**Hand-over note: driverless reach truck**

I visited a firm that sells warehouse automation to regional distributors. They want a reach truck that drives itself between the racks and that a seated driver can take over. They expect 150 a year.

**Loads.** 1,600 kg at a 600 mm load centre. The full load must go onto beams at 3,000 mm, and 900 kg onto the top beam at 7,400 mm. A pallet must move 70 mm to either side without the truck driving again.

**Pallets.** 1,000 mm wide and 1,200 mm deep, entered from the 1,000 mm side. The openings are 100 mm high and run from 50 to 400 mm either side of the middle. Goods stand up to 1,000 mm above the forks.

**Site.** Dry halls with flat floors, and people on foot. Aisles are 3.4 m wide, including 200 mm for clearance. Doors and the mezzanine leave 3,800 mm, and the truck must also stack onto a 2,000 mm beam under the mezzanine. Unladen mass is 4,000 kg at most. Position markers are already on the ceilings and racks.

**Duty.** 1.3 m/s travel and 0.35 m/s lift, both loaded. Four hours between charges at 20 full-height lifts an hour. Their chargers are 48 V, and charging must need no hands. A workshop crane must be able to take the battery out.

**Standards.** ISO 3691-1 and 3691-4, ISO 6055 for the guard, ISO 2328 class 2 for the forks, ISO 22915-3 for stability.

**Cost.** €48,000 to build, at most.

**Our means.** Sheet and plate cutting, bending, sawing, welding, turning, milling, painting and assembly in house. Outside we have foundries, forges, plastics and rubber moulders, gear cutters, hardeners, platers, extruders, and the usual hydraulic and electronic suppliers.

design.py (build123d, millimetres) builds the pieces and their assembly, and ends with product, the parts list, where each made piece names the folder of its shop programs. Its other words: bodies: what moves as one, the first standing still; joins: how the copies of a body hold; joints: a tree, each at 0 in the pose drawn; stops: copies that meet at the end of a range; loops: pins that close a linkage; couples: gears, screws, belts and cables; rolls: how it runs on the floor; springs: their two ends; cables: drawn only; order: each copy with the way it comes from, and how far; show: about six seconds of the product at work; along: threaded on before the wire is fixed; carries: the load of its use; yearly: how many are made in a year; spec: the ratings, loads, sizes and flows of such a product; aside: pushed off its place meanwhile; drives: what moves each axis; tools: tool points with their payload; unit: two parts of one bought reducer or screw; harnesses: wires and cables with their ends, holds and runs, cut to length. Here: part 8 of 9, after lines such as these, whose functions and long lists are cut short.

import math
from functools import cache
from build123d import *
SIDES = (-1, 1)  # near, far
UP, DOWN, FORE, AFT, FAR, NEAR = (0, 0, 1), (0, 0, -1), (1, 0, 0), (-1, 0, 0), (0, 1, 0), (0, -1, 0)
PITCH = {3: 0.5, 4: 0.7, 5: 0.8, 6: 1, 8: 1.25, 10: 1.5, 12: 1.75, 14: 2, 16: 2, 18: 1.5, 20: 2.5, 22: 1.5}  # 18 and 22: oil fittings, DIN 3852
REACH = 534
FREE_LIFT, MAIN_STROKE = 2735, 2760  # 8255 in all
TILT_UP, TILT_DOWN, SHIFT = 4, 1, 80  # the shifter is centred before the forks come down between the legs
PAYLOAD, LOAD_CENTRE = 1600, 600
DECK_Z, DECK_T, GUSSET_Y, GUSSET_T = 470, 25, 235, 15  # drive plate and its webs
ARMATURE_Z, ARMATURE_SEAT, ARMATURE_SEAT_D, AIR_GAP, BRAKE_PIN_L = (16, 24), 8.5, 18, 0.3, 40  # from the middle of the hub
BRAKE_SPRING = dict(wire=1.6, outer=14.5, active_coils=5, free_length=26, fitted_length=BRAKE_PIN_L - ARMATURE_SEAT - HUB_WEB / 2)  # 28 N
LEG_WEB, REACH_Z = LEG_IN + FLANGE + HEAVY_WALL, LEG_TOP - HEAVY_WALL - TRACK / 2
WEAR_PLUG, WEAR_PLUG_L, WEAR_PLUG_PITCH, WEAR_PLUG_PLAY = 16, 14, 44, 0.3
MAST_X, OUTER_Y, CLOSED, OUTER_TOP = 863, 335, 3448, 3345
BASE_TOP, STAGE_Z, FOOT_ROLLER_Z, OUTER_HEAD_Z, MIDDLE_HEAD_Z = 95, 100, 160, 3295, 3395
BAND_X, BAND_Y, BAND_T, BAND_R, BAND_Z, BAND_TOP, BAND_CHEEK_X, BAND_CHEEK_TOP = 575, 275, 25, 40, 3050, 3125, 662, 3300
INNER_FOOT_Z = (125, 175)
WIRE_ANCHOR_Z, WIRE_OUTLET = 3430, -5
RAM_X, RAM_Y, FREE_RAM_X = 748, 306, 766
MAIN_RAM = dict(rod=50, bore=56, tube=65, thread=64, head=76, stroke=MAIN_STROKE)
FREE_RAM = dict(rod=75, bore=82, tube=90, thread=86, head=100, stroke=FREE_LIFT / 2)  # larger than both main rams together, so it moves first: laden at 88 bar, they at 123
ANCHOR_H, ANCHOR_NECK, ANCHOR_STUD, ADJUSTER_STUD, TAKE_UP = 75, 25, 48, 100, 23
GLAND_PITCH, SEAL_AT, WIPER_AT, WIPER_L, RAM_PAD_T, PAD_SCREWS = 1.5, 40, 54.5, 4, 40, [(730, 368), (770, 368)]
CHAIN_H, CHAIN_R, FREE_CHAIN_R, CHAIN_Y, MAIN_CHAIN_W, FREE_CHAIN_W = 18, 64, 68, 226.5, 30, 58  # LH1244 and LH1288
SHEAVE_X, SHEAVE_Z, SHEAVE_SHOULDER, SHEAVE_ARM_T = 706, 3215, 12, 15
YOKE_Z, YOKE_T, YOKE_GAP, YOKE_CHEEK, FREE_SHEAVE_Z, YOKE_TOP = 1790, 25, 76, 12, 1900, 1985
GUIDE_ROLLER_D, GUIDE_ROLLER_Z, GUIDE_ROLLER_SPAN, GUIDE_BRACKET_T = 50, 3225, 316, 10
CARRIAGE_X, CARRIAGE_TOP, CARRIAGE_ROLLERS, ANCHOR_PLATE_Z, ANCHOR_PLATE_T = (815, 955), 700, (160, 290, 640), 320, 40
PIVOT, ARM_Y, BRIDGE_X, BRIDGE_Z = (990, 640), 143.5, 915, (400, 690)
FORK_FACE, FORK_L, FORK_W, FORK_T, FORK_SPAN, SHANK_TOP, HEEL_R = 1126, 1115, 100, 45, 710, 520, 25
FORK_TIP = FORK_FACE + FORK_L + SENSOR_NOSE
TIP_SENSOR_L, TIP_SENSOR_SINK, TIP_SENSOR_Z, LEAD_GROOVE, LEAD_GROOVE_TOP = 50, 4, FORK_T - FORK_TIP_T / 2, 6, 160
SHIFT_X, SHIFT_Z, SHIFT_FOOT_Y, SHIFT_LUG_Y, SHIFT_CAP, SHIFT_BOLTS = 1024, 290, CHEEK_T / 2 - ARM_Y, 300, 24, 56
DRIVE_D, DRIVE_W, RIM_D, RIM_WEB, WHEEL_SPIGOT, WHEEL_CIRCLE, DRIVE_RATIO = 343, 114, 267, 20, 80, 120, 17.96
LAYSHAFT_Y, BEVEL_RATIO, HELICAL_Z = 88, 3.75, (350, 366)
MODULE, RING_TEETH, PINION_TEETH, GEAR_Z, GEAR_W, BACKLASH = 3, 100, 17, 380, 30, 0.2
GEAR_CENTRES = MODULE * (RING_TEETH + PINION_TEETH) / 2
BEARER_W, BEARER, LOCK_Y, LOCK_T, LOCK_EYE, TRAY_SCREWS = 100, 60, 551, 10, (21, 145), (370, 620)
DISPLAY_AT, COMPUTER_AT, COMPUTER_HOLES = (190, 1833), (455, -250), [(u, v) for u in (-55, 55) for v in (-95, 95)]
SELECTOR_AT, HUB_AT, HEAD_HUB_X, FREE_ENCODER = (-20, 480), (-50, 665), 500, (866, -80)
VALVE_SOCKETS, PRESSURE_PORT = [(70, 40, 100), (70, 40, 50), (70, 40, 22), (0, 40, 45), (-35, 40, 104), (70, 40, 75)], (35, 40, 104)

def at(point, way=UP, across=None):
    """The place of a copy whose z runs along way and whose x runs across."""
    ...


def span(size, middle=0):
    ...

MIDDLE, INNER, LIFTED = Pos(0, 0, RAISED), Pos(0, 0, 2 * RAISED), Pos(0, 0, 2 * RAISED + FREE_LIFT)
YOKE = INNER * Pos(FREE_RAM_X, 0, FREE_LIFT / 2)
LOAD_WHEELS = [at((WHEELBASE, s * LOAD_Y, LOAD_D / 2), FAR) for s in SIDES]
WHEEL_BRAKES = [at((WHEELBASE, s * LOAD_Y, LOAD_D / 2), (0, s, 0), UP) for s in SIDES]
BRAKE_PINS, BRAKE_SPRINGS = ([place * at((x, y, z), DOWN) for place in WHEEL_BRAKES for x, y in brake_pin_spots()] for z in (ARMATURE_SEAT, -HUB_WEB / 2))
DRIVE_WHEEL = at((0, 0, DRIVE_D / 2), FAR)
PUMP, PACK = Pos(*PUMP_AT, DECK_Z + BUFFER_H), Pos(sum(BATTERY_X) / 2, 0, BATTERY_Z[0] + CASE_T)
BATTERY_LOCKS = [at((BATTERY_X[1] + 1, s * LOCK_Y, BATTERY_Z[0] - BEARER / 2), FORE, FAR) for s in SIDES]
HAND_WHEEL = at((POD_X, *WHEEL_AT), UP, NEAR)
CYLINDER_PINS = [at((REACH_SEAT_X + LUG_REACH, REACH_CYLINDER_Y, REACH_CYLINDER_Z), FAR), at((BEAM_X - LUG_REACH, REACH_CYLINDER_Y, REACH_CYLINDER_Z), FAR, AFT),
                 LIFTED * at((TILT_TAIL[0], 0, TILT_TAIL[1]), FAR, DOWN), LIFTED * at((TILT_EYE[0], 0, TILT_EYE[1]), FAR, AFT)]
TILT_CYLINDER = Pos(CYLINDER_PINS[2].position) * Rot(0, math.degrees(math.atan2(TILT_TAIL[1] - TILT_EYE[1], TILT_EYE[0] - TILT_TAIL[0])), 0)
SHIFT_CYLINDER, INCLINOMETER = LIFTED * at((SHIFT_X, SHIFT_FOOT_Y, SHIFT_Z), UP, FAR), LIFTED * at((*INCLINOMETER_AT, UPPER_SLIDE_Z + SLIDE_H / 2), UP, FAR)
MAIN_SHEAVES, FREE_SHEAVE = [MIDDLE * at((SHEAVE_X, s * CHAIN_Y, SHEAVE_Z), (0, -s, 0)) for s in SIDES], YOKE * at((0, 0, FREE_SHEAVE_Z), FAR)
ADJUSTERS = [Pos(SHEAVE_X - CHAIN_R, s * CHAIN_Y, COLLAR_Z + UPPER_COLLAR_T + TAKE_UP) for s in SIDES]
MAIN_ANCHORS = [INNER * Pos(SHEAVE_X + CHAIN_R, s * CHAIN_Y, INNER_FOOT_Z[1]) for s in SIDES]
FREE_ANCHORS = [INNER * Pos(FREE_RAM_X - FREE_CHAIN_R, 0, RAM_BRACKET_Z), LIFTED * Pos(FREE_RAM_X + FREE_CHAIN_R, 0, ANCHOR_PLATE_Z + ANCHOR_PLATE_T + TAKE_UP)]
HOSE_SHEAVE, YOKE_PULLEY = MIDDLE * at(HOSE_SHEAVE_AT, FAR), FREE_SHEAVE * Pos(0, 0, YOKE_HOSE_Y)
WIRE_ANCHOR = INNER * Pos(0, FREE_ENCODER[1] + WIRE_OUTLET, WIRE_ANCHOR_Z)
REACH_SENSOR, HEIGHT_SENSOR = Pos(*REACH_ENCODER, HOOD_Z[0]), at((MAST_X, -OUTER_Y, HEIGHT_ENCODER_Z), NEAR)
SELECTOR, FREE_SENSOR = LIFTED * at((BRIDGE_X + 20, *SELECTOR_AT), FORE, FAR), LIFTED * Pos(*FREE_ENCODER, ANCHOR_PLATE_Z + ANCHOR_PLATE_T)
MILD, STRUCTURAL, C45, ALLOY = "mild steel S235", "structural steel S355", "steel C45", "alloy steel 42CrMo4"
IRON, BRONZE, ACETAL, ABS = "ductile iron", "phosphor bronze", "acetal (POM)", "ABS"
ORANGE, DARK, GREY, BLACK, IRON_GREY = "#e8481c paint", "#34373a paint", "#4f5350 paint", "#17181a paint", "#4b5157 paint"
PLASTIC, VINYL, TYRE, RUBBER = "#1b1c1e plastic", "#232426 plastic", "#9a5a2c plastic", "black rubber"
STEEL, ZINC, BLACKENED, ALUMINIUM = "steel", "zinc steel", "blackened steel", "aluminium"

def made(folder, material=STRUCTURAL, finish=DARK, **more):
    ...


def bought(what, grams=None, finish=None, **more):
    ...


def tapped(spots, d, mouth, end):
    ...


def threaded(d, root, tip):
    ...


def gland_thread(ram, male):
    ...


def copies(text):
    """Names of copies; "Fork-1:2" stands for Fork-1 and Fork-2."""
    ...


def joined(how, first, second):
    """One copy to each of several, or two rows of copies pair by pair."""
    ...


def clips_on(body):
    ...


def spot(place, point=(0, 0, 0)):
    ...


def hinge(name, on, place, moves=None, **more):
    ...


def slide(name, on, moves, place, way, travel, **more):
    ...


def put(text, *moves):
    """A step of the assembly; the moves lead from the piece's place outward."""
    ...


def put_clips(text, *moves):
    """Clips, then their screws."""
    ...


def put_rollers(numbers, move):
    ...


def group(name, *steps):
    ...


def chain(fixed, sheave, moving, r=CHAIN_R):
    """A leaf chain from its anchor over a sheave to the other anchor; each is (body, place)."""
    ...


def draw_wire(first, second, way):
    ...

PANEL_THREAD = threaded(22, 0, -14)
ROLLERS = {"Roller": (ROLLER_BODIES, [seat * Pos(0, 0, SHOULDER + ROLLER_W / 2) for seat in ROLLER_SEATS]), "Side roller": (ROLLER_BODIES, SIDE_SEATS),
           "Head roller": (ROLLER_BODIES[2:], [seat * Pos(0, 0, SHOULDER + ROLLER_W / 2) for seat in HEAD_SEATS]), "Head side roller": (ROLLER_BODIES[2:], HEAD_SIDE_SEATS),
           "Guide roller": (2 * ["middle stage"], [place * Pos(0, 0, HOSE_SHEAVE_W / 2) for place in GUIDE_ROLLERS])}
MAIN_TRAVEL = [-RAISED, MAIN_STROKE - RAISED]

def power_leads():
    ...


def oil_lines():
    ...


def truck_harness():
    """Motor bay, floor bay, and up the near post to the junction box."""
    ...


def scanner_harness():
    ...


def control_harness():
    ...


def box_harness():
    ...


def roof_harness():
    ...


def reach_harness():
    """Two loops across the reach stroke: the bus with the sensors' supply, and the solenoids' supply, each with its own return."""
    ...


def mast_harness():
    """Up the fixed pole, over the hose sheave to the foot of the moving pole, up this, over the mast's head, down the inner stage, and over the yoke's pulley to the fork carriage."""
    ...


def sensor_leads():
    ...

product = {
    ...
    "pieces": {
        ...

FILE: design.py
        "Screen top screw": bought("TAPPING 4.2x19"),
        "Screen screw": bought("ISO7380 M6x12"),
        "Cab lamp": bought("LED cab lamp 140 x 34, 24 V 3 W", 60, "#c9ccce plastic"),
        "Sheet screw": bought("TAPPING 4.2x13"),
        "Computer": bought("fanless vehicle computer 24 V 60 W with CAN, Ethernet and WLAN", 3600, ALUMINIUM, threads=tapped(COMPUTER_HOLES, 5, 0, 12)),
        "Display": bought("touch panel 5.7 inch, 24 V 6 W", 550, "#0c0d0f plastic"),
        "Signal lamp": bought("LED dome lamp 22 mm, green, 24 V 2 W", 60, "#19e57a plastic", threads=PANEL_THREAD),
        "Stop body": bought("compact mushroom stop switch for a 22 mm hole, 2 NC", 60, PLASTIC, threads=PANEL_THREAD),
        "Stop head": bought("compact mushroom stop switch for a 22 mm hole, 2 NC", 20, "#c0281e plastic"),
        "Aerial": bought("WLAN rod aerial for a 22 mm hole", 70, PLASTIC, threads=PANEL_THREAD),
        "Junction box": made("junction_box", MILD, GREY),
        "Junction lid": made("junction_lid", MILD, GREY),
        "Junction box screw": bought("ISO7380 M5x8"),
        "Lid lock": bought("cabinet lock for a 22 mm hole", 45, "chrome", threads=PANEL_THREAD),
        "Cable gland": bought("cable gland M22 x 1.5, clamps 6 to 10 mm", 20, PLASTIC, threads=threaded(22, 0, -12)),
        "Panel nut": bought("panel nut M22 x 1.5", 4, PLASTIC, threads=tapped([(0, 0)], 22, 0, 6)),
        "Board standoff": bought("STANDOFF M3x12"),
        "Interface board": made("interface_board", "FR4", "#1d6b3c paint"),
        "Board screw": bought("ISO4762 M3x8"),
        "Roof camera": bought("upward navigation camera with LED ring light, Ethernet, 24 V 12 W", 900, BLACK),
        "Ring light": bought("upward navigation camera with LED ring light, Ethernet, 24 V 12 W", 200, "white plastic"),
        "Sounder": bought("horn and warning sounder, 24 V 10 W", 180, PLASTIC),
        "Roof unit screw": bought("ISO7380 M5x12"),
        "Roof unit cover": made("roof_unit_cover", ABS, "#34373a plastic"),
        "Inertial unit": bought("six-axis inertial unit, CANopen, 24 V", 200, ALUMINIUM),
        "Roof box": made("roof_box", MILD),
        "Roof lid": made("roof_lid", MILD),
        "Obstacle camera": bought("3D obstacle camera on its bracket, Ethernet, 24 V 8 W", 600, BLACK),
        "Spot lamp": bought("LED warning spot on its bracket, 24 V 6 W", 450, BLACK),
        "Roof bracket screw": bought("ISO7380 M8x12"),
        "Reach rod": bought("hydraulic cylinder 50/30 x 540, double acting, 210 bar", 4400, "chrome"),
        "Clevis pin": made("clevis_pin", C45, BLACKENED),
        "Clevis shim": bought("shim pack DIN 988 25 x 35, 2 + 0.5", 9, STEEL),
        "Clevis circlip": bought("shaft circlip DIN 471 25 x 1.2, groove 23.9 x 1.3", 1.9, BLACKENED, material="spring steel", flexible=True),
        "Reach barrel": bought("hydraulic cylinder 50/30 x 540, double acting, 210 bar", 7200, BLACK),
        "Reach cheek": made("reach_cheek"),
        "Reach beam": made("reach_beam"),
        "Reach pan": made("reach_pan"),
        "Reach upright": made("reach_upright"),
        "Reach web": made("reach_web"),
        "Encoder shelf": made("encoder_shelf"),
        "Roller pin": bought("combined mast bearing 108.4 x 30 with side roller and weld-in pin, cylindrical rollers, 80 kN static", 660, STEEL, material=STRUCTURAL),
        "Roller": bought("combined mast bearing 108.4 x 30 with side roller and weld-in pin, cylindrical rollers, 80 kN static", 1550, STEEL),
        "Side roller": bought("combined mast bearing 108.4 x 30 with side roller and weld-in pin, cylindrical rollers, 80 kN static", 60, STEEL),
        "Wear plug": bought("mast wear plug M16 x 14, graphite bronze, with locking patch", 22, "bronze", material=BRONZE, threads=threaded(WEAR_PLUG, 0, -WEAR_PLUG_L)),
        "Side insert": bought("side roller insert 28 x 22 for a mast bearing, roller 20 x 14", 65, STEEL),
        "Head side roller": bought("side roller insert 28 x 22 for a mast bearing, roller 20 x 14", 25, STEEL),
        "Head roller inner ring": bought("mast roller bearing 35 x 80 x 30, cylindrical rollers, sealed, 50 kN static", 350, STEEL),
        "Head roller": bought("mast roller bearing 35 x 80 x 30, cylindrical rollers, sealed, 50 kN static", 570, STEEL),
        "Encoder hood": made("encoder_hood", MILD),
        "Hood end": made("hood_end", MILD),
        "Reach encoder": bought("draw-wire encoder 1 m, CANopen, 24 V", 500, ALUMINIUM),
        "Valve bank": bought("proportional valve bank, 4 sections, 80 l/min, relief 145 bar, load-holding valves, CANopen, 24 V, separate solenoid supply, sensor sockets fused at 1 A", 11000, IRON_GREY,
                             threads=[{"male": False, "d": 10, "pitch": PITCH[10], "from": list(PRESSURE_PORT), "to": list(Vector(PRESSURE_PORT) + (0, -14, 0))}]),
        "Valve screw": bought("ISO4762 M8x140"),
        "Pressure sensor": bought("two-channel pressure sensor 250 bar, PL d, CANopen Safety, 24 V", 110, STEEL, threads=threaded(10, 0, -10)),
        "Mast block": made("mast_block"),
        "Mast bush": bought("wrapped plain bush ISO 3547 36 x 40 x 40", 80, "bronze"),
        "Mast block screw": bought("ISO4017 M16x120"),
        "Mast foot screw": bought("ISO4762 M12x45"),
        "Mast base": made("mast_base"),
        "Near outer rail": made("near_outer_rail"),
        "Far outer rail": made("far_outer_rail"),
        "Trunnion": made("trunnion"),
        "Lower collar": made("lower_collar"),
        "Upper collar": made("upper_collar"),
        "Collar apron": made("collar_apron"),
        "Collar rib": made("collar_rib"),
        "Pole stay": made("pole_stay"),
        "Fixed pole": made("fixed_pole"),
        "Pole arm": made("pole_arm"),
        "Foot arm": made("foot_arm"),
        "Loop hanger": made("loop_hanger"),
        "Outer head pin": made("outer_head_pin", C45, BLACKENED),
        "Head pin screw": bought("ISO4762 M8x25"),
        "Height encoder": bought("draw-wire encoder 6 m, CANopen, 24 V", 2500, DARK),
        "Height encoder screw": bought("ISO4762 M5x20"),
        "Main ram base": made("main_ram_base"),
        "Main ram tube": made("main_ram_tube"),
        "Main ram sleeve": made("main_ram_sleeve", threads=gland_thread(MAIN_RAM, False)),
        "Main gland": made("main_gland", IRON, BLACKENED, threads=gland_thread(MAIN_RAM, True)),
        "Main rod seal": bought("hydraulic rod seal 50 x 60 x 7, polyurethane u-cup, 400 bar", 6, "#2a62b8 plastic", material="polyurethane rubber"),
        "Main wiper": bought("snap-in wiper ring 50 x 58 x 4/7, NBR", 4, RUBBER, material="NBR rubber"),
        "Main gland O-ring": bought("ORING 60x2.5"),
        "Bleed screw": bought("bleed screw M5 with cone point", 1, ZINC, threads=threaded(5, 0, -6)),
        "Main plunger": made("main_plunger", C45, "chrome"),
        "Main guide": made("main_guide", BRONZE, "bronze"),
        "Guide screw": bought("ISO4762 M16x70"),
        "Free ram base": made("free_ram_base"),
        "Free ram tube": made("free_ram_tube"),
        "Free ram sleeve": made("free_ram_sleeve", threads=gland_thread(FREE_RAM, False)),
        "Free gland": made("free_gland", IRON, BLACKENED, threads=gland_thread(FREE_RAM, True)),
        "Free rod seal": bought("hydraulic rod seal 75 x 85 x 7, polyurethane u-cup, 400 bar", 7, "#2a62b8 plastic", material="polyurethane rubber"),
        "Free wiper": bought("snap-in wiper ring 75 x 83 x 4/7, NBR", 5, RUBBER, material="NBR rubber"),
        "Free gland O-ring": bought("ORING 82x2.5"),
        "Free plunger": made("free_plunger", C45, "chrome"),
        "Free guide": made("free_guide", BRONZE, "bronze"),
        "Main ram screw": bought("ISO4762 M12x40"),
        "Ram elbow": bought("long stud elbow 12L, M18 x 1.5 taper (DIN 3852 form C), with hose-burst valve", 190, ZINC, threads=threaded(18, 0, -12)),
        "Ram stud": bought("long straight stud 12L, M18 x 1.5 taper (DIN 3852 form C), with hose-burst valve", 150, ZINC, threads=threaded(18, 0, -12)),
        "Main chain anchor": bought("leaf chain anchor bolt M20 for LH1244", 450, BLACKENED, threads=threaded(20, ANCHOR_NECK, -ANCHOR_STUD)),
        "Chain adjuster": bought("long leaf chain anchor bolt M20 for LH1244", 580, BLACKENED, threads=threaded(20, ANCHOR_NECK, -ADJUSTER_STUD)),
        "Free chain anchor": bought("leaf chain anchor bolt M20 for LH1288", 800, BLACKENED, threads=threaded(20, ANCHOR_NECK, -ANCHOR_STUD)),
        "Anchor nut": bought("ISO4032 M20"),
        "Near middle rail": made("near_middle_rail"),
        "Far middle rail": made("far_middle_rail"),
        "Track bar": made("track_bar"),
        "Middle foot": made("middle_foot"),
        "Middle tie": made("middle_tie", MILD),
        "Head band": made("head_band", MILD),
        "Ram pad": made("ram_pad"),
        "Sheave stub": made("sheave_stub"),
        "Hose sheave arm": made("hose_sheave_arm"),
        "Hose sheave stub": made("hose_sheave_stub"),
        "Hose sheave": made("hose_sheave", ACETAL, PLASTIC),
        "Hose sheave circlip": bought("shaft circlip DIN 471 40 x 1.75, groove 37.5 x 1.85", 6, BLACKENED, material="spring steel", flexible=True),
        "Guide bracket": made("guide_bracket"),
        "Bracket set screw": bought("ISO4026 M6x16"),
        "Guide axle": bought("hose guide roller 50 x 64, polyamide, on an M10 stud", 85, ZINC, threads=threaded(10, 0, -GUIDE_BRACKET_T)),
        "Guide roller": bought("hose guide roller 50 x 64, polyamide, on an M10 stud", 135, PLASTIC),
        "Plunger screw": bought("ISO4762 M16x70"),
        "Middle head pin": made("middle_head_pin", C45, BLACKENED),
        "Main sheave": made("main_sheave", C45, BLACKENED),
        "Sheave bearing inner ring": bought("double-row ball bearing 4208-2RS, 40 x 80 x 23", 200, STEEL),
        "Sheave bearing outer ring": bought("double-row ball bearing 4208-2RS, 40 x 80 x 23", 300, STEEL),
        "Sheave circlip": bought("shaft circlip DIN 471 40 x 1.75, groove 37.5 x 1.85", 6, BLACKENED, material="spring steel", flexible=True),
        "Pole guide": made("pole_guide", ACETAL, PLASTIC),
        "Pole guide washer": bought("ISO7089 M8"),
        "Pole guide screw": bought("ISO4762 M8x25"),
        "Inner rail": made("inner_rail"),
        "Inner foot": made("inner_foot", threads=tapped([(SHEAVE_X + CHAIN_R, s * CHAIN_Y) for s in SIDES], 20, *INNER_FOOT_Z[::-1])),
        "Carriage stop": made("carriage_stop"),
        "Wire anchor": made("wire_anchor"),
        "Inner tie": made("inner_tie"),
        "Ram bracket": made("ram_bracket"),
        "Head shelf": made("head_shelf"),
        "Moving pole": made("moving_pole"),
        "Tube plug": bought("ribbed plug for square tube 30 x 30 x 4", 6, PLASTIC, material="LDPE"),
        "Free ram screw": bought("ISO4762 M12x65"),
        "Head box": made("head_box", MILD),
        "Head lid": made("head_lid", MILD),
        "Head sensor": bought("laser distance switch 4 m, 24 V", 120, PLASTIC),
        "Bus hub": bought("CANopen I/O hub, 6 x M12, IP67, 24 V, branches electronically fused at 1 A", 220, PLASTIC),
        "Yoke base": made("yoke_base"),
        "Yoke cheek": made("yoke_cheek"),
        "Yoke screw": bought("ISO4762 M16x55"),
        "Yoke pin": made("yoke_pin", C45, BLACKENED),
        "Yoke pin screw": bought("ISO4762 M8x20"),
        "Sheave shim": bought("shim ring DIN 988 40 x 50 x 1.5", 8, STEEL),
        "Free sheave": made("free_sheave", C45, BLACKENED),
        "Yoke pulley": made("yoke_pulley", ACETAL, PLASTIC),
        "Chain guard": made("chain_guard", MILD),
        "Chain guard screw": bought("ISO7380 M6x12"),
        "Carriage cheek": made("carriage_cheek"),
        "Anchor plate": made("anchor_plate", threads=tapped([(FREE_RAM_X + FREE_CHAIN_R, 0)], 20, ANCHOR_PLATE_T, 0)),
        "Carriage bridge": made("carriage_bridge"),
        "Tilt pin": made("tilt_pin", C45, BLACKENED),
        "Tilt washer": bought("bronze thrust washer 36 x 62 x 2.5", 44, "bronze"),
        "Tilt pin screw": bought("ISO4762 M8x25"),
        "Selector valve": bought("6/2 solenoid selector valve with load-holding valves, 24 V 20 W", 2600, IRON_GREY),
        "Selector screw": bought("ISO4762 M6x70"),
        "Carriage encoder": bought("draw-wire encoder 3.5 m, CANopen, 24 V", 800, ALUMINIUM),
        "Tilt barrel": bought("hydraulic cylinder 63/30 x 36, double acting, 210 bar", 2300, BLACK),
        "Tilt rod": bought("hydraulic cylinder 63/30 x 36, double acting, 210 bar", 1300, "chrome"),
        "Tilt arm": made("tilt_arm"),
        "Upper slide bar": made("upper_slide_bar"),
        "Lower slide bar": made("lower_slide_bar"),
        "Tilt bush": bought("wrapped plain bush ISO 3547 36 x 40 x 25", 50, "bronze"),
        "Wear strip": made("wear_strip", BRONZE, "bronze"),
        "Wear strip screw": bought("ISO10642 M5x12"),
        "Shift barrel": bought("hydraulic cylinder 50/25 x 160, double acting, 210 bar, with CANopen stroke sensor", 3200, BLACK, threads=[{"male": False, "d": 12, "pitch": PITCH[12], "from": [0, 0, z], "to": [19, 0, z]} for z in span(SHIFT_BOLTS)]),
        "Shift barrel screw": bought("ISO4762 M12x40"),
        "Inclinometer": bought("inclinometer +-15 degrees, CANopen, 24 V", 150, ALUMINIUM),
        "Shift rod": bought("hydraulic cylinder 50/25 x 160, double acting, 210 bar, with CANopen stroke sensor", 1700, "chrome", threads=[{"male": True, "d": 16, "pitch": PITCH[16], "from": [SHIFT_LUG_Y - SHIFT_FOOT_Y + 15, 0, 0], "to": [SHIFT_LUG_Y - SHIFT_FOOT_Y + 48, 0, 0]}]),
        "Shift rod nut": bought("ISO7040 M16"),
        "Fork frame": made("fork_frame"),
        "Shift lug": made("shift_lug"),
        "Shift hook": made("shift_hook"),
        "Shift hook screw": bought("ISO4762 M16x80"),
        "Backrest hoop": made("backrest_hoop", MILD),
        "Backrest rail": made("backrest_rail", MILD),
        "Backrest slat": made("backrest_slat", MILD),
        "Backrest bolt": bought("ISO4017 M10x25"),
        "Load sensor": bought("photoelectric load presence sensor, 24 V", 90, PLASTIC),
        "Load sensor screw": bought("ISO4762 M4x35"),
        "Fork": bought("forged sensor fork 100 x 45, ISO 2328 class 2A, hardened, tempered and proof-tested to ISO 2330", 53000, DARK, material=ALLOY,
                       threads=[{"male": False, "d": 12, "pitch": 1, "from": [FORK_TIP, 0, TIP_SENSOR_Z], "to": [FORK_TIP - 60, 0, TIP_SENSOR_Z]}]),
        "Fork latch": bought("fork latch pin 12 mm, ISO 2328 class 2", 80, ZINC),
        "Tip sensor": bought("photoelectric sensor M12 x 1 x 50, steel case, 24 V", 30, STEEL, threads=[{"male": True, "d": 12, "pitch": 1, "from": [0, 0, 0], "to": [0, 0, -TIP_SENSOR_L]}]),
        "Pallet camera": bought("3D pallet camera with two sensor inputs, CANopen, 24 V 8 W", 450, BLACK),
        "Pallet camera screw": bought("ISO4762 M6x16"),
        "Pallet": bought("wooden pallet 1200 x 1000", 22000, "pine", material="pine", prop=True),
        "Crate": bought("stacking crate 600 x 400 x 320 with lid", 2600, "#1c6cb8 plastic", material="polypropylene", prop=True),
        "Clip 6": bought("rubber-lined steel clip for 6 mm, band 15 wide, M6", 9, BLACKENED),
        "Clip 10": bought("rubber-lined steel clip for 10 mm, band 15 wide, M6", 11, BLACKENED),
        "Clip 13": bought("rubber-lined steel clip for 13 mm, band 15 wide, M6", 12, BLACKENED),
        "Clip 17": bought("rubber-lined steel clip for 17 mm, band 15 wide, M6", 14, BLACKENED),
        "Clip 20": bought("rubber-lined steel clip for 20 mm, band 15 wide, M6", 16, BLACKENED),
        "Clip 24": bought("rubber-lined steel clip for 24 mm, band 15 wide, M6", 18, BLACKENED),
        "Clip 31": bought("rubber-lined steel clip for 31 x 12 mm, band 15 wide, M6", 20, BLACKENED),
        "Clip 32": bought("rubber-lined steel clip for 32 mm, band 15 wide, M6", 22, BLACKENED),
        "Clip 50": bought("rubber-lined steel clip for 50 x 19 mm, band 15 wide, M6", 28, BLACKENED),
        "Clip screw": bought("ISO7380 M6x8"),
        "Rivet nut": bought("blind rivet nut M6, flat head, sheet 3-5.5, steel", 4.7, ZINC, material=ZINC, threads=tapped([(0, 0)], 6, -10, -16.5)),
        "Pole clip screw": bought("ISO7380 M6x20"),
        "Housing grommet": bought("rubber grommet for a 25 mm hole, 25 x 19, 3 mm panel", 4, RUBBER, material="EPDM rubber"),
        "Roof grommet": bought("rubber grommet for a 25 mm hole, 25 x 19, 10 mm panel", 6, RUBBER, material="EPDM rubber"),
        "Box grommet": bought("rubber grommet for a 40 mm hole, 40 x 32, 2 mm panel", 6, RUBBER, material="EPDM rubber"),
        "Bulkhead grommet": bought("rubber grommet for a 32 mm hole, 32 x 26, 15 mm panel", 11, RUBBER, material="EPDM rubber"),
        "Shelf grommet": bought("rubber grommet for a 25 mm hole, 25 x 19, 10 mm panel", 6, RUBBER, material="EPDM rubber"),
    },
    "bodies": {
        "frame": [],
        "reach carriage": copies("Cylinder lug-3:4, Clevis pin-2, Clevis shim-2, Clevis circlip-2, Reach barrel-1, Reach cheek-1:2, Reach beam-1, Reach pan-1, Reach upright-1:2, Reach web-1:2, "
                "Encoder shelf-1, Roller pin-1:4, Wear plug-1:4, Pressure sensor-1, Collar rib-1:2, Ram stud-1, "
                "Side insert-1:2, Head roller inner ring-1:2, Encoder hood-1, Hood end-1:2, Trim screw-31:32, Reach encoder-1, Sensor screw-3:4, Valve bank-1, "
                "Valve screw-1:4, Mast block-1:2, Mast bush-1:2, Mast block screw-1:4, Mast foot screw-1:2, Mast base-1, Near outer rail-1, Far outer rail-1, "
                "Trunnion-1:2, Lower collar-1, Upper collar-1, Collar apron-1, Pole stay-1:4, Fixed pole-1, Pole arm-1, Outer head pin-1:2, Head pin screw-1:8, "
                "Height encoder-1, Height encoder screw-1:2, Main ram base-1:2, Main ram tube-1:2, Main ram sleeve-1:2, Main gland-1:2, Main rod seal-1:2, "
                "Main wiper-1:2, Main gland O-ring-1:2, Bleed screw-1:2, Main ram screw-1:2, Ram elbow-1, Chain adjuster-1:2, Anchor nut-1:2, Anchor nut-8:9, "
                "Tube plug-1:2, Rivet nut-1:5, Shelf grommet-1") + clips_on("reach carriage"),
        "fork carriage": copies("Cylinder lug-5:6, Clevis pin-3, Clevis shim-3, Clevis circlip-3, Roller pin-9:14, Loop hanger-6, "
                "Free chain anchor-2, Anchor nut-3, Bus hub-2, Module screw-11:12, Carriage cheek-1:2, Anchor plate-1, Carriage bridge-1, Tilt pin-1:2, Tilt washer-1:2, "
                "Tilt pin screw-1:8, Selector valve-1, Selector screw-1:2, Carriage encoder-1, Sensor screw-9:10") + clips_on("fork carriage"),
        "tilt frame": copies("Cylinder lug-7:8, Clevis pin-4, Clevis shim-4, Clevis circlip-4, Tilt arm-1:2, Upper slide bar-1, Lower slide bar-1, Tilt bush-1:2, Wear strip-1:8, "
                "Wear strip screw-1:16, Shift barrel-1, Shift barrel screw-1:2, Inclinometer-1, Sensor screw-11:12"),
        "near load wheel": copies("Load wheel hub-1, Load tyre-1, Wheel bearing outer ring-1:2, Brake spring-1:4"),
        "near armature": copies("Wheel brake disc-1, Brake pin-1:4"),
        "far load wheel": copies("Load wheel hub-2, Load tyre-2, Wheel bearing outer ring-3:4, Brake spring-5:8"),
        "far armature": copies("Wheel brake disc-2, Brake pin-5:8"),
        "turntable": copies("Slewing inner ring-1, Ring gear-1, Turntable screw-1:8, Gearbox case-1"),
        "layshaft": copies("Gearbox layshaft-1"),
        "drive wheel": copies("Gearbox flange-1, Drive rim-1, Drive tyre-1, Wheel bolt-1:5"),
        "drive rotor": copies("Gearbox input-1, Drive motor rotor-1, Brake disc-1"),
        "steering pinion": copies("Steering shaft-1, Steering pinion-1, Pinion circlip-1"),
        "encoder pinion": copies("Steering encoder shaft-1, Encoder pinion-1, Pinion set screw-1"),
        "pump rotor": copies("Pump motor rotor-1"),
        "hand wheel": copies("Steering sensor shaft-1, Hand wheel-1, Wheel set screw-1"),
        "middle stage": copies("Roller pin-5:6, Wear plug-5:8, Side insert-3:4, Guide bracket-1, Bracket set screw-1:2, Guide axle-1:2, "
                "Head roller inner ring-3:4, Main plunger-1:2, Main guide-1:2, Guide screw-1:2, Near middle rail-1, Far middle rail-1, Track bar-1:2, "
                "Middle foot-1, Middle tie-1, Head band-1, Ram pad-1:2, Sheave stub-1:2, Hose sheave arm-1, Hose sheave stub-1, "
                "Hose sheave circlip-1, Plunger screw-1:2, Middle head pin-1:2, Head pin screw-9:16, Sheave bearing inner ring-1:2, Sheave circlip-1:2, Pole guide-1,"
                " Pole guide washer-1:2, Pole guide screw-1:2"),
        "inner stage": copies("Roller pin-7:8, Foot arm-1, Carriage stop-1:2, Wire anchor-1, Loop hanger-1:5, Free ram base-1, Free ram tube-1, "
                "Free ram sleeve-1, Free gland-1, Free rod seal-1, Free wiper-1, Free gland O-ring-1, Bleed screw-3, Ram elbow-2, Main chain anchor-1:2, "
                "Free chain anchor-1, Anchor nut-4:7, Track bar-3:4, Inner rail-1:2, Inner foot-1, Inner tie-1:3, Ram bracket-1, Head shelf-1, Moving pole-1, "
                "Tube plug-3, Free ram screw-1, Head box-1, Head lid-1, Sheet screw-20:23, Trim screw-33:36, Head sensor-1:2, Sensor screw-5:8, Bus hub-1, Module screw-9:10, "
                "Rivet nut-6:11") + clips_on("inner stage"),
        "chain yoke": copies("Free plunger-1, Free guide-1, Guide screw-3, Sheave bearing inner ring-3:4, Yoke base-1, Yoke cheek-1:2, Yoke screw-1, Yoke pin-1, "
                "Yoke pin screw-1:4, Sheave shim-1:2, Chain guard-1, Chain guard screw-1:2, Hose sheave circlip-2"),
        "hose sheave": copies("Hose sheave-1"),
        "yoke pulley": copies("Yoke pulley-1"),
        "near sheave": copies("Main sheave-1, Sheave bearing outer ring-1"),
        "far sheave": copies("Main sheave-2, Sheave bearing outer ring-2"),
        "free sheave": copies("Sheave bearing outer ring-3:4, Free sheave-1"),
        "tilt barrel": copies("Tilt barrel-1"),
        "tilt rod": copies("Tilt rod-1"),
        "fork frame": copies("Shift rod-1, Shift rod nut-1, Fork frame-1, Shift lug-1, Shift hook-1:4, Shift hook screw-1:8, Backrest hoop-1, Backrest rail-1, Backrest slat-1:6, "
                "Backrest bolt-1:4, Fork-1:2, Fork latch-1:2, Tip sensor-1:2, Load sensor-1, Load sensor screw-1:2, "
                "Pallet camera-1, Pallet camera screw-1:2, Pallet-1, Crate-1:15"),
        **{f"{name.lower()} {k + 1}": [f"{name}-{k + 1}"] for name, (_, places) in ROLLERS.items() for k in range(len(places))},
    },
    "joins": [  # screws from M8 up are of class 10.9, and every screw but the bleed screws is set with thread locker
        *joined("weld", "Bulkhead-1", "Drive plate-1, Near web-1, Far web-1, Tank shelf-1, Near skirt-1, Far skirt-1, Body wall-1, Near side panel-1, Far side panel-1, Dash plate-1, Near leg rail-1, Far leg rail-1, Leg plate-1:2, Leg cap-1:2"),
        *joined("weld", "Drive plate-1", "Near web-1, Far web-1"),
        *joined("weld", "Near web-1", "Near skirt-1"),
        *joined("weld", "Far web-1", "Cylinder seat-1, Cylinder rib-1:2, Far skirt-1"),
        *joined("weld", "Cylinder seat-1", "Cylinder lug-1:2, Cylinder rib-1:2"),
        *joined("weld", "Cylinder rib-1:2", "Far skirt-1"),
        *joined("weld", "Tank shelf-1", "Near skirt-1"),
        *joined("weld", "Near skirt-1", "Far skirt-1, Stabiliser-1, Near post-1, Body wall-1, Leg plate-1, Bumper bracket-9"),
        *joined("weld", "Far skirt-1", "Stabiliser-2, Far post-1, Body wall-1, Leg plate-2, Bumper bracket-10"),
        *joined("weld", "Near post-1", "Body wall-1, Near side panel-1, Roof bow-1, Roof hoop-1, Roof grid-1"),
        *joined("weld", "Far post-1", "Body wall-1, Far side panel-1, Roof bow-1, Roof hoop-1, Roof grid-1"),
        *joined("weld", "Body wall-1", "Near side panel-1, Far side panel-1, Floor ledge-1, Leg plate-1:2"),
        *joined("weld", "Near side panel-1", "Dash plate-1"),
        *joined("weld", "Far side panel-1", "Dash plate-1"),
        *joined("weld", "Roof bow-1", "Roof grid-1"),
        *joined("weld", "Roof hoop-1", "Roof grid-1"),
        *joined("weld", "Dash plate-1", "Console post-1:3, Screen ledge-1"),
        *joined("weld", "Near leg rail-1", "Leg cap-1, Wheel arch-1"),
        *joined("weld", "Far leg rail-1", "Leg cap-2, Wheel arch-2"),
        *joined("weld", "Leg plate-1", "Leg cap-1, Wheel arch-1, Bumper bracket-1:4, Bumper bracket-11"),
        *joined("weld", "Leg plate-2", "Leg cap-2, Wheel arch-2, Bumper bracket-5:8, Bumper bracket-12"),
        *joined("weld", "Near bearer-1", "Cradle tie-1:2, Cradle tongue-1"),
        *joined("weld", "Far bearer-1", "Cradle tie-1:2, Cradle tongue-2"),
        *joined("weld", "Reach beam-1", "Reach cheek-1:2, Reach pan-1, Reach upright-1:2, Cylinder lug-3:4"),
        *joined("weld", "Reach cheek-1", "Reach pan-1, Reach web-1, Roller pin-1:2"),
        *joined("weld", "Reach cheek-2", "Reach pan-1, Reach web-2, Roller pin-3:4"),
        *joined("weld", "Reach upright-1", "Reach web-1, Encoder shelf-1"),
        *joined("weld", "Reach upright-2", "Reach web-2"),
        *joined("weld", "Encoder hood-1", "Hood end-1:2"),
        *joined("weld", "Mast base-1", "Near outer rail-1, Far outer rail-1"),
        *joined("weld", "Near outer rail-1", "Trunnion-1, Lower collar-1, Upper collar-1"),
        *joined("weld", "Far outer rail-1", "Trunnion-2, Lower collar-1, Upper collar-1, Pole stay-1:4"),
        *joined("weld", "Upper collar-1", "Collar apron-1, Collar rib-1:2"),
        *joined("weld", "Pole stay-1:4", "Fixed pole-1"),
        *joined("weld", "Fixed pole-1", "Pole arm-1"),
        *joined("weld", "Main ram tube-1", "Main ram base-1, Main ram sleeve-1"),
        *joined("weld", "Main ram tube-2", "Main ram base-2, Main ram sleeve-2"),
        *joined("weld", "Middle foot-1", "Near middle rail-1, Far middle rail-1"),
        *joined("weld", "Near middle rail-1", "Track bar-1, Middle tie-1, Head band-1, Roller pin-5"),
        *joined("weld", "Far middle rail-1", "Track bar-2, Middle tie-1, Head band-1, Roller pin-6"),
        *joined("weld", "Head band-1", "Ram pad-1:2, Sheave stub-1:2"),
        *joined("weld", "Ram pad-2", "Hose sheave arm-1"),
        *joined("weld", "Hose sheave stub-1", "Hose sheave arm-1"),
        *joined("weld", "Inner foot-1", "Inner rail-1:2"),
        *joined("weld", "Inner rail-1", "Track bar-3, Inner tie-1:3, Carriage stop-1, Roller pin-7"),
        *joined("weld", "Inner rail-2", "Track bar-4, Inner tie-1:3, Carriage stop-2, Roller pin-8"),
        *joined("weld", "Inner tie-1", "Ram bracket-1, Loop hanger-2, Loop hanger-4:5"),
        *joined("weld", "Inner tie-2", "Loop hanger-1, Loop hanger-3"),
        *joined("weld", "Inner tie-3", "Head shelf-1, Wire anchor-1"),
        *joined("weld", "Head shelf-1", "Moving pole-1"),
        *joined("weld", "Moving pole-1", "Foot arm-1"),
        *joined("weld", "Free ram tube-1", "Free ram base-1, Free ram sleeve-1"),
        *joined("weld", "Yoke base-1", "Yoke cheek-1:2"),
        *joined("weld", "Carriage bridge-1", "Carriage cheek-1:2"),
        *joined("weld", "Carriage cheek-1", "Anchor plate-1, Roller pin-9:11"),
        *joined("weld", "Carriage cheek-2", "Anchor plate-1, Loop hanger-6, Roller pin-12:14"),
        *joined("weld", "Anchor plate-1", "Cylinder lug-5:6"),
        *joined("weld", "Upper slide bar-1", "Tilt arm-1:2"),
        *joined("weld", "Tilt arm-1:2", "Lower slide bar-1"),
        *joined("weld", "Lower slide bar-1", "Cylinder lug-7:8"),
        *joined("weld", "Fork frame-1", "Shift lug-1"),
        *joined("weld", "Backrest hoop-1", "Backrest rail-1, Backrest slat-1:6"),
        *joined("weld", "Backrest rail-1", "Backrest slat-1:6"),
        *joined("weld", "Battery floor-1", "Battery back-1, Battery front-1, Battery end-1:2"),
        *joined("weld", "Battery back-1", "Battery end-1:2"),
        *joined("weld", "Battery front-1", "Battery end-1:2"),
        *joined("weld", "Near leg housing-1", "Housing lid-1"),
        *joined("weld", "Far leg housing-1", "Housing lid-2"),
        *joined("weld", "Bumper band-1", "Bumper deck-1, Apron strip-1"),
        *joined("weld", "Computer box-1", "Near hanger-1, Far hanger-1"),
        *joined("press", "Load tyre-1:2", "Load wheel hub-1:2"),
        *joined("press", "Wheel bearing outer ring-1:4", "Load wheel hub-1, Load wheel hub-1:2, Load wheel hub-2"),
        *joined("press", "Drive tyre-1", "Drive rim-1"),
        *joined("press", "Suction hose-1", "Oil tank-1, Gear pump-1"),
        *joined("clamp", "Hose clamp-1:2", "Suction hose-1"),
        *joined("rests", "Cradle roller-1:2", "Leg cap-1"),
        *joined("rests", "Cradle roller-3:4", "Leg cap-2"),
        *joined("rests", "Cradle pin-1:2", "Cradle tongue-1:2"),
        *joined("rests", "Battery floor-1", "Near bearer-1, Far bearer-1"),
        *joined("rests", "Battery pack-1", "Battery floor-1"),
        *joined("rests", "Floor mat-1", "Floor plate-1"),
        *joined("rests", "Seat cushion-1", "Seat pan-1"),  # on hook-and-loop tape, so that it lifts off the seat's screws
        *joined("glue", "Back cushion-1", "Seat pan-1"),
        *joined("glue", "Tip sensor-1", "Fork-1"), *joined("glue", "Tip sensor-2", "Fork-2"),  # thread locker
        *joined("press", "Board standoff-1:6", "Junction box-1"),
        *joined("press", "Side insert-1:2", "Outer head pin-1:2"),
        *joined("press", "Side insert-3:4", "Middle head pin-1:2"),
        *joined("press", "Mast bush-1:2", "Mast block-1:2"),
        *joined("press", "Tilt bush-1:2", "Tilt arm-1:2"),
        *joined("press", "Sheave bearing inner ring-3:4", "Yoke pin-1"),  # a push fit, so that the pin draws out
        *joined("press", "Gearbox input-1", "Drive motor rotor-1"),  # a keyed slip fit; it runs in the gearbox's own bearings
        *joined("press", "Sheave bearing outer ring-1:2", "Main sheave-1:2"),
        *joined("press", "Sheave bearing outer ring-3:4", "Free sheave-1"),
        *joined("rests", "Fork latch-1:2", "Fork-1:2"),  # a spring inside it keeps it in the notch
        *joined("rests", "Crate-1:5", "Pallet-1"),
        *joined("rests", "Crate-6:15", "Crate-1:10"),
        *joined("crimp", "Tank insert-1:4", "Oil tank-1"),
        *joined("press", "Spigot sleeve-1", "Oil tank-1"),  # backs the plastic under the hose clamp
        *joined("crimp", "Pod insert-1:4", "Steering pod-1"),
        *joined("press", "Main rod seal-1:2", "Main gland-1:2"),
        *joined("press", "Main wiper-1:2", "Main gland-1:2"),
        *joined("press", "Main gland O-ring-1:2", "Main gland-1:2"),
        *joined("press", "Free rod seal-1", "Free gland-1"),
        *joined("press", "Free wiper-1", "Free gland-1"),
        *joined("press", "Free gland O-ring-1", "Free gland-1"),
        *joined("crimp", "Rivet nut-1:5", "Fixed pole-1"),
        *joined("press", "Tube plug-1:2", "Fixed pole-1"),
        *joined("crimp", "Rivet nut-6:11", "Moving pole-1"),
        *joined("press", "Tube plug-3", "Moving pole-1"),
        *joined("snap", "Housing grommet-1", "Near leg housing-1"),
        *joined("snap", "Housing grommet-2", "Far leg housing-1"),
        *joined("snap", "Roof grommet-1:2", "Roof grid-1"),
        *joined("snap", "Box grommet-1", "Computer box-1"),
        *joined("snap", "Bulkhead grommet-1", "Bulkhead-1"),
        *joined("snap", "Shelf grommet-1", "Encoder shelf-1"),
    ],
    "joints": [
        hinge("steer", "frame", Pos(0, 0, GEAR_Z + GEAR_W + 20), "turntable"),
        hinge("drive wheel", "turntable", DRIVE_WHEEL),
        hinge("layshaft", "turntable", Pos(0, LAYSHAFT_Y, HELICAL_Z[0] - 40)),
        hinge("drive rotor", "frame", Pos(0, 0, DECK_Z)),
        hinge("steering pinion", "frame", Pos(0, -GEAR_CENTRES, DECK_Z)),
        hinge("encoder pinion", "frame", Pos(GEAR_CENTRES, 0, DECK_Z)),
        hinge("pump rotor", "frame", PUMP),
        hinge("hand wheel", "frame", HAND_WHEEL),
        hinge("near load wheel", "frame", LOAD_WHEELS[0]),
        hinge("far load wheel", "frame", LOAD_WHEELS[1]),
        slide("near brake", "near load wheel", "near armature", WHEEL_BRAKES[0], UP, [0, AIR_GAP]),
        slide("far brake", "far load wheel", "far armature", WHEEL_BRAKES[1], UP, [0, AIR_GAP]),
        slide("reach", "frame", "reach carriage", Pos(MAST_X, 0, REACH_Z), FORE, [0, REACH]),
        slide("main lift", "reach carriage", "middle stage", MIDDLE * Pos(MAST_X, 0, FOOT_ROLLER_Z), UP, MAIN_TRAVEL),
        slide("inner stage", "middle stage", "inner stage", INNER * Pos(MAST_X, 0, FOOT_ROLLER_Z), UP, MAIN_TRAVEL),
        slide("free lift", "inner stage", "fork carriage", LIFTED * Pos(MAST_X, 0, FOOT_ROLLER_Z), UP, [-FREE_LIFT, 0]),
        slide("free ram", "inner stage", "chain yoke", YOKE * Pos(0, 0, YOKE_Z), UP, [-FREE_LIFT / 2, 0]),
        hinge("tilt", "fork carriage", LIFTED * at((PIVOT[0], 0, PIVOT[1]), NEAR), "tilt frame", range=[-TILT_DOWN, TILT_UP]),
        hinge("tilt barrel", "fork carriage", CYLINDER_PINS[2]),
        slide("tilt rod", "tilt barrel", "tilt rod", TILT_CYLINDER, FORE, [-7, 29]),
        slide("side shift", "tilt frame", "fork frame", SHIFT_CYLINDER, FORE, [-SHIFT, SHIFT]),
        hinge("near sheave", "middle stage", MAIN_SHEAVES[0]),
        hinge("far sheave", "middle stage", MAIN_SHEAVES[1]),
        hinge("free sheave", "chain yoke", FREE_SHEAVE),
        hinge("hose sheave", "middle stage", HOSE_SHEAVE),
        hinge("yoke pulley", "chain yoke", YOKE_PULLEY),
        *(hinge(f"{name.lower()} {k + 1}", on, place) for name, seats in ROLLERS.items() for k, (on, place) in enumerate(zip(*seats))),
    ],
    "stops": [
        {"joint": "reach", "at": 0, "between": ["Reach cheek-1", "Bulkhead-1"]},
        {"joint": "reach", "at": REACH, "between": ["Roller-2", "Reach stop-1"]},
        {"joint": "main lift", "at": MAIN_TRAVEL[0], "between": ["Main guide-1", "Main ram base-1"]},
        {"joint": "main lift", "at": MAIN_TRAVEL[1], "between": ["Main guide-1", "Main gland-1"]},
        {"joint": "free ram", "at": -FREE_LIFT / 2, "between": ["Free guide-1", "Free ram base-1"]},
        {"joint": "free ram", "at": 0, "between": ["Free guide-1", "Free gland-1"]},
        *({"joint": "side shift", "at": s * SHIFT, "between": ["Shift rod-1", "Shift barrel-1"]} for s in SIDES),
        *({"joint": f"{name} brake", "at": gap, "between": [f"Wheel brake disc-{k + 1}", f"{piece}-{k + 1}"]}
          for k, name in enumerate(("near", "far")) for gap, piece in ((0, "Load wheel hub"), (AIR_GAP, "Wheel brake magnet"))),
    ],
    "springs": [{"copy": f"Brake spring-{k + 1}", "from": [f"{name} load wheel", spot(place)], "to": [f"{name} armature", spot(place, (0, 0, BRAKE_SPRING["fitted_length"]))]}
                for k, (name, place) in enumerate(zip(4 * ["near"] + 4 * ["far"], BRAKE_SPRINGS))],
    "loops": [{"between": ["tilt rod", "tilt frame"], "at": spot(CYLINDER_PINS[3]), "axis": list(FAR)}],
    "couples": [
        {"follows": "steering pinion", "drive": "steer", "ratio": -RING_TEETH / PINION_TEETH, "between": ["Steering pinion-1", "Ring gear-1"]},
        {"follows": "encoder pinion", "drive": "steer", "ratio": -RING_TEETH / PINION_TEETH, "between": ["Encoder pinion-1", "Ring gear-1"]},
        {"follows": "layshaft", "drive": "drive wheel", "ratio": BEVEL_RATIO, "between": ["Gearbox layshaft-1", "Gearbox flange-1"], "unit": True},
        {"follows": "drive rotor", "drive": "layshaft", "ratio": -DRIVE_RATIO / BEVEL_RATIO, "between": ["Gearbox input-1", "Gearbox layshaft-1"], "unit": True},  # steering adds its own turn to the rotor's
        {"follows": "inner stage", "drive": "main lift", "ratio": 1, "cable": True},  # by the two leaf chains
        {"follows": "free lift", "drive": "free ram", "ratio": 2, "cable": True},  # by the wide leaf chain
    ],

    "drives": [  # on a cylinder, the brake is its load-holding valve
        {"joint": "drive wheel", "by": ["Drive motor stator-1", "Drive motor rotor-1"], "rated": 610, "peak": 1400, "speed": 500, "brake": True},
        {"joint": "steer", "by": ["Steering motor-1", "Steering shaft-1"], "rated": 330, "peak": 660, "speed": 90},
        {"joint": "pump rotor", "by": ["Pump motor-1", "Pump motor rotor-1"], "rated": 65, "peak": 90, "speed": 13200},
        {"joint": "reach", "by": ["Reach barrel-1", "Reach rod-1"], "rated": 16000, "peak": 18000, "speed": 150, "brake": True},
        {"joint": "main lift", "by": ["Main ram base-1", "Main plunger-1"], "rated": 51000, "peak": 56900, "speed": 210, "brake": True},  # both rams at 130 and 145 bar
        {"joint": "free ram", "by": ["Free ram base-1", "Free plunger-1"], "rated": 57400, "peak": 64000, "speed": 210, "brake": True},
        {"joint": "tilt", "by": ["Tilt barrel-1", "Tilt rod-1"], "rated": 14200, "peak": 15800, "speed": 2, "brake": True},
        {"joint": "side shift", "by": ["Shift barrel-1", "Shift rod-1"], "rated": 19000, "peak": 21000, "speed": 50, "brake": True},
    ],
    "tools": [{"on": "Fork frame-1", "at": spot(LIFTED, (FORK_FACE + LOAD_CENTRE, 0, FORK_T)), "payload_kg": PAYLOAD}],
    "rolls": {"along": list(FORE), "wheels": [["drive wheel", "Drive tyre-1"], ["near load wheel", "Load tyre-1"], ["far load wheel", "Load tyre-2"]], "driven_by": "drive wheel"},
    "harnesses": [*power_leads(), *oil_lines(), truck_harness(), scanner_harness(), control_harness(), box_harness(), roof_harness(), reach_harness(), mast_harness(), *sensor_leads()],
    # 48 V: battery pack with its hand isolator and 300 A fuse, 350 A plug, 95 mm2 leads, 400 A line contactor. Pump: 250 A fuse, 70 mm2; it draws 350 A for the 20 s of a full lift,
    # a quarter of the time at most, which is 175 A rms. Drive: 160 A fuse, 50 mm2, 150 A. Together they take 280 A rms from the pack, which reports on the CAN bus (Truck harness).
    # 48 V, 15 A: steering controller and its motor (Steering motor cable). 48 V, 15 A: converter. 48 V, 3 A: fan, enable line. Charging block: 150 A to the pack's own socket,
    # dead until the pack has found its charger. The key switch starts the converter and tells the safety controller the mode (Controls harness).
    # Service inlet, 48 V, 40 A fuse and blocking diode, 10 mm2: with the pack's isolator open, the workshop's supply feeds the panel here, and the safety controller allows nothing
    # but the reach at 30 mm/s (25 A), which draws the battery out and pushes it home.
    # 24 V, 16.7 A from the converter, on doubled AWG14 wires to the fuse box, which has three branches of 7.5 A on 1.5 mm2:
    # 1. Safety controller (5.5 A). Each of its sockets has an electronic fuse: 1 A for scanners, contact edge, pedals, levers, hand wheel and encoders, 4 A for the Reach bus. That feeds
    # the valve bank's electronics and both hubs, whose branches to pressure sensor, encoders, selector coil, inclinometer, stroke sensor and pallet camera are fused at 1 A.
    # 2. The safety controller's actuator supply (6 A): valve solenoids, 4 A, on a cable of their own, and load wheel brakes, 2 A each.
    # 3. Interface board (5 A), which feeds the lamp and the computer with its display, cameras, lamps and sounders.
    # The drive inverter works the motor's brake. The safety controller picks the scanners' fields from speed, steering angle, reach and height (docking fields only at creep speed),
    # and holds lift and reach to the load chart by the lift pressure. It lets the fork frame in between the legs, from above or from the front,
    # only while the shifter's stroke sensor reads centred. Manual mode needs seat switch and dead-man pedal closed, and the console's selector gives the direction;
    # automatic mode needs the seat empty, and sounds before it starts.
    # Either stop button, a scanner or the contact edge opens the safety controller's relays: line contactor, enable line and the solenoids' supply (+VALVES) drop, so that the
    # load-holding valves and the motor's brake close by their springs, and the load wheel brakes come on.
    "cables": [
        chain(("reach carriage", ADJUSTERS[0]), ("middle stage", MAIN_SHEAVES[0]), ("inner stage", MAIN_ANCHORS[0])),
        chain(("reach carriage", ADJUSTERS[1]), ("middle stage", MAIN_SHEAVES[1]), ("inner stage", MAIN_ANCHORS[1])),
        *(chain(*((body, Pos(0, y, 0) * place) for body, place in (("inner stage", FREE_ANCHORS[0]), ("chain yoke", FREE_SHEAVE), ("fork carriage", FREE_ANCHORS[1]))), FREE_CHAIN_R) for y in (-CHAIN_H, 0, CHAIN_H)),
        draw_wire(("reach carriage", spot(REACH_SENSOR, (-31, 0, 50))), ("frame", spot(BATTERY_LOCKS[0], (*LOCK_EYE, 4))), AFT),
        draw_wire(("fork carriage", spot(FREE_SENSOR, (0, WIRE_OUTLET, 84))), ("inner stage", spot(WIRE_ANCHOR, (FREE_ENCODER[0], 0, 5))), UP),
        draw_wire(("reach carriage", spot(HEIGHT_SENSOR, (-93, 100, 33))), ("middle stage", spot(MIDDLE, (PAD_SCREWS[1][0], -PAD_SCREWS[1][1], BAND_TOP + 5))), UP),
    ],
    "order": [
        put("Bulkhead-1"), put("Drive plate-1", (-30, 0, 0)), put("Near web-1", (0, -410, 0)), put("Far web-1", (0, 410, 0)), put("Cylinder seat-1", (0, 30, 0)),
        put("Cylinder lug-1", (0, 0, 90)), put("Cylinder lug-2", (0, 40, 0)), put("Cylinder rib-1", (0, 0, -30)), put("Cylinder rib-2", (-80, 0, 0)),
        put("Tank shelf-1", (-30, 0, 0)), put("Near skirt-1", (0, 0, -210)), put("Far skirt-1", (0, 0, -210)), put("Stabiliser-1:2", (0, 0, -90)), put("Near post-1", (0, -150, 0)),
        put("Far post-1", (0, 0, 30)), put("Body wall-1", (-520, 0, 0)), put("Near side panel-1", (0, 0, 1320)), put("Far side panel-1", (0, 0, 1320)),
        put("Floor ledge-1", (0, -10, 0), (0, 0, 30)), put("Roof bow-1", (-30, 0, 0)), put("Roof hoop-1", (30, 0, 0)), put("Roof grid-1", (0, 0, 30)),
        put("Dash plate-1", (310, 0, 0)), put("Console post-1", (280, 0, 0)), put("Console post-2", (-60, 0, 0)), put("Console post-3", (0, 0, 30)), put("Screen ledge-1", (30, 0, 0)),
        put("Near leg rail-1", (30, 0, 0)), put("Far leg rail-1", (30, 0, 0)), put("Leg plate-1", (0, -30, 0)), put("Leg plate-2", (0, 30, 0)),
        put("Leg cap-1", (0, -170, 0)), put("Leg cap-2", (0, 170, 0)), put("Wheel arch-1:2", (0, 0, 220)),
        put("Bumper bracket-1:4, Bumper bracket-11", (0, -30, 0)), put("Bumper bracket-5:8, Bumper bracket-12", (0, 30, 0)), put("Bumper bracket-9:10", (-30, 0, 0)),
        group(
            "near load wheel",
            put("Load wheel hub-1"), put("Load tyre-1", (0, 120, 0)), put("Wheel bearing inner ring-1, Wheel bearing outer ring-1", (0, -40, 0)),
            put("Axle spacer-1", (0, 70, 0)), put("Wheel bearing inner ring-2, Wheel bearing outer ring-2", (0, 40, 0)), put("Wheel shim-1", (0, -30, 0)),
            put("Wheel brake magnet-1, Wheel brake disc-1", (0, -70, 0)), put("Brake spring-1:4", (0, 50, 0)), put("Brake pin-1:4", (0, 80, 0)),
        ),
        put("@near load wheel", (0, 0, -210)), put("Load axle-1", (0, -150, 0)),
        group(
            "far load wheel",
            put("Load wheel hub-2"), put("Load tyre-2", (0, 120, 0)), put("Wheel bearing inner ring-3, Wheel bearing outer ring-3", (0, -40, 0)),
            put("Axle spacer-2", (0, 70, 0)), put("Wheel bearing inner ring-4, Wheel bearing outer ring-4", (0, 40, 0)), put("Wheel shim-2", (0, 30, 0)),
            put("Wheel brake magnet-2, Wheel brake disc-2", (0, 70, 0)), put("Brake spring-5:8", (0, -50, 0)), put("Brake pin-5:8", (0, -80, 0)),
        ),
        put("@far load wheel", (0, 0, -210)), put("Load axle-2", (0, 150, 0)), put("Axle screw-1:4", (0, -30, 0)),
        put("Axle screw-5:8", (0, 30, 0)), put("Wheel brake screw-1:4", (0, -40, 0)), put("Wheel brake screw-5:8", (0, 40, 0)),
        put("Axle cap-1", (0, 60, 0)), put("Axle cap-2", (0, -60, 0)), put("Axle cap screw-1", (0, 70, 0)), put("Axle cap screw-2", (0, -70, 0)),
        group(
            "drive unit",
            put("Gearbox case-1, Gearbox flange-1, Gearbox layshaft-1, Gearbox input-1"), put("Ring gear-1", (0, 0, 60)),
            put("Slewing inner ring-1, Slewing outer ring-1", (0, 0, 30)), put("Turntable screw-1:8", (0, 0, 80)),
            group(
                "drive wheel",
                put("Drive rim-1"), put("Drive tyre-1", (0, 130, 0)),
            ),
            put("@drive wheel", (0, -70, 0)), put("Wheel bolt-1:5", (0, -50, 0)),
        ),
        put("@drive unit", (0, 0, -30)), put("Slewing ring screw-1:8", (0, 0, 120), (-30, 0, 0)), put("Converter-1", (0, 0, -280)),
        put("Safety controller-1", (0, 0, -280)), put("Steering controller-1", (0, 0, 20), (-510, 0, 0)), put("Module screw-1:2", (-30, 0, 0)),
        put("Module screw-3:6", (0, 20, 0), (0, 0, -30)), put("Bulkhead elbow-1:2", (40, 0, 0)), put("Bulkhead grommet-1", (30, 0, 0)),
        put("Fuse box-1", (-30, 0, 0), (0, 0, -350)), put("Module screw-7:8", (-60, 0, 0), (0, 0, -350)), put("Roof grommet-1:2", (0, 0, 30)),
        group("suction line", put("Suction hose-1"), put("Hose clamp-1", (40, 0, 0)), put("Hose clamp-2", (0, 0, 40))),
        group(
            "oil tank",
            put("Oil tank-1"), put("Tank insert-1:4", (0, 0, 30)), put("Spigot sleeve-1", (-50, 0, 0)), put("@suction line", (-50, 0, 0)),
            put("Return filter-1", (0, 0, 410)), put("Filler cap-1", (0, 0, 70)), put("Tank screw-1:4", (0, 0, 30)),
        ),
        put("@oil tank", (0, 0, 700), (0, 120, 0), (-30, 0, 0)), put("Tank strap-1", (0, 0, 700), (0, 120, 0), (-30, 0, 0)),
        put("Strap screw-1", (0, 0, 700), (0, 120, 0), (-30, 0, 0)), put("Strap screw-2", (-300, 0, 0), (0, 0, 30)),
        put("Service inlet-1", (-30, 0, 0), (0, 0, 350), (0, -150, 0)), put("Trim screw-19:20", (-40, 0, 0), (0, 0, 350), (0, -180, 0)),
        *put_clips("trunk 0", (-300, 0, 0), (0, 0, 30)), *put_clips("trunk 1, trunk 2, trunk 3, trunk foot", (-30, 0, 0)), *put_clips("guard foot", (-60, 0, 0), (0, 0, 450), (0, -100, 0)),
        *put_clips("guard", (0, 20, 0), (30, 0, 0)), *put_clips("pressure, return", (-40, 0, 0), (0, 0, -30)), *put_clips("reach loop", (30, 0, 0)),
        *put_clips("near leg 0, near leg 1", (0, -30, 0)), *put_clips("far leg 0, far leg 1", (0, 30, 0)), *put_clips("roof", (0, 0, -120), (30, 0, 0)),
        put("Inverter-1", (-30, 0, 0)), put("Inverter-2", (0, 0, 120), (-30, 0, 0)), put("Inverter screw-1:4, Inverter screw-6, Inverter screw-8", (-40, 0, 0)),
        put("Inverter screw-7", (-300, 0, 0), (0, 0, 30)), put("Inverter screw-5", (-40, 0, 0), (0, 90, 0), (-30, 0, 0)),
        put("Battery plug-1", (-75, 0, 0), (0, 0, 150), (-30, 0, 0)), put("Contactor panel-1", (-30, 0, 0)),
        put("Contactor screw-1:4", (-40, 0, 0)), put("Cooling fan-1", (-40, 0, 0), (0, 0, 700), (30, 0, 0)), put("Fan screw-1:4", (-40, 0, 0), (0, 0, 700), (30, 0, 0)),
        group(
            "steering drive",
            put("Steering motor-1, Steering shaft-1"), put("Steering pinion-1", (0, 0, -50)), put("Pinion circlip-1", (0, 0, -30)),
        ),
        put("@steering drive", (0, 0, 200), (-30, 0, 0)), put("Steering motor screw-1:2", (0, 0, 200), (-30, 0, 0)),
        put("Steering motor screw-3:4", (0, 0, 300), (-30, 0, 0)),
        group(
            "steering feedback",
            put("Steering encoder-1, Steering encoder shaft-1"), put("Encoder pinion-1", (0, 0, -50)), put("Pinion set screw-1", (30, 0, 0)),
        ),
        put("@steering feedback", (0, 0, 111), (0, 10, 0), (-440, 0, 0)), put("Sensor screw-1", (0, 0, 1660)), put("Sensor screw-2", (0, 0, 30)),
        put("Drive motor stator-1, Drive motor shield-1, Drive motor rotor-1", (0, 0, 120), (-350, 0, 0)), put("Drive motor screw-1:4", (0, 0, 300), (-30, 0, 0)),
        put("Brake body-1, Brake disc-1", (0, 0, 300), (-30, 0, 0)), put("Brake screw-1:3", (0, 0, 300), (-30, 0, 0)), put("Drive encoder-1", (0, 0, 300), (-30, 0, 0)),
        put("Drive encoder screw-1:2", (0, 0, 300), (-30, 0, 0)), put("Pump buffer-1:2", (0, 0, 300), (-30, 0, 0)), put("Pump buffer-3", (0, 0, 30)),
        group(
            "pump unit",
            put("Pump motor-1, Pump motor shield-1, Pump motor rotor-1"), put("Gear pump-1", (0, 0, -40)), put("Gear pump screw-1:2", (0, 0, -40), (-30, 0, 0)),
            put("Gear pump screw-3:4", (0, 0, -40), (30, 0, 0)),
        ),
        put("@pump unit", (0, 0, 1000), (30, 0, 0)), put("Pump screw-1:2", (0, 0, 1000), (30, 0, 0)), put("Pump screw-3", (0, 0, 30)),
        group(
            "charging contacts",
            put("Charging block-1"), put("Charging bar-1:2", (0, 30, 0)), put("Charging bar screw-1:4", (0, 30, 0)),
        ),
        put("@charging contacts", (0, 40, 0)), put("Charging block screw-1:4", (0, 30, 0)),
        group(
            "battery cradle",
            put("Cradle tie-1"), put("Near bearer-1", (0, -30, 0)), put("Far bearer-1", (0, 30, 0)), put("Cradle tie-2", (0, 0, 80)), put("Cradle tongue-1:2", (30, 0, 0)),
            *(put(f"Cradle stud-{k + 1}, Cradle roller-{k + 1}", (0, y, 0), (0, 0, -30)) for k, y in enumerate((50, 50, -50, -50))),
        ),
        put("@battery cradle", (0, 0, 100), (500, 0, 0)), put("Cradle pin-1:2", (0, 0, 50)),
        group(
            "reach carriage",
            put("Reach beam-1"), put("Reach cheek-1", (0, -30, 0)), put("Reach cheek-2", (0, 30, 0)), put("Reach pan-1", (0, 0, -30)),
            put("Reach upright-1:2", (30, 0, 0)), put("Reach web-1:2", (70, 0, 0)), put("Encoder shelf-1", (0, -30, 0)), put("Cylinder lug-3:4", (-30, 0, 0)),
            *put_rollers((1, 2), (0, -30, 0)), *put_rollers((3, 4), (0, 30, 0)), put("Valve bank-1", (-30, 0, 0)), put("Valve screw-1:4", (-150, 0, 0)),
            put("Pressure sensor-1", (0, 0, 30)), *put_clips("near upright", (0, -30, 0)), *put_clips("far upright", (0, 40, 0)),
            put("Shelf grommet-1", (0, 0, 30)), put("Reach barrel-1, Reach rod-1", (-60, 0, 0)), put("Clevis pin-2", (0, -120, 0), (0, 0, 30)),
            put("Clevis shim-2", (0, 10, 0), (0, 0, 30)), put("Clevis circlip-2", (0, 10, 0), (0, 0, 30)), put("Reach encoder-1", (0, 0, 30)), put("Sensor screw-3", (0, 0, 70)),
            put("Sensor screw-4", (0, 0, 30)),
            group(
                "encoder hood",
                put("Encoder hood-1"), put("Hood end-1", (-30, 0, 0)), put("Hood end-2", (30, 0, 0)),
            ),
            put("@encoder hood", (0, 0, 110)), put("Trim screw-31:32", (0, -30, 0)),
        ),
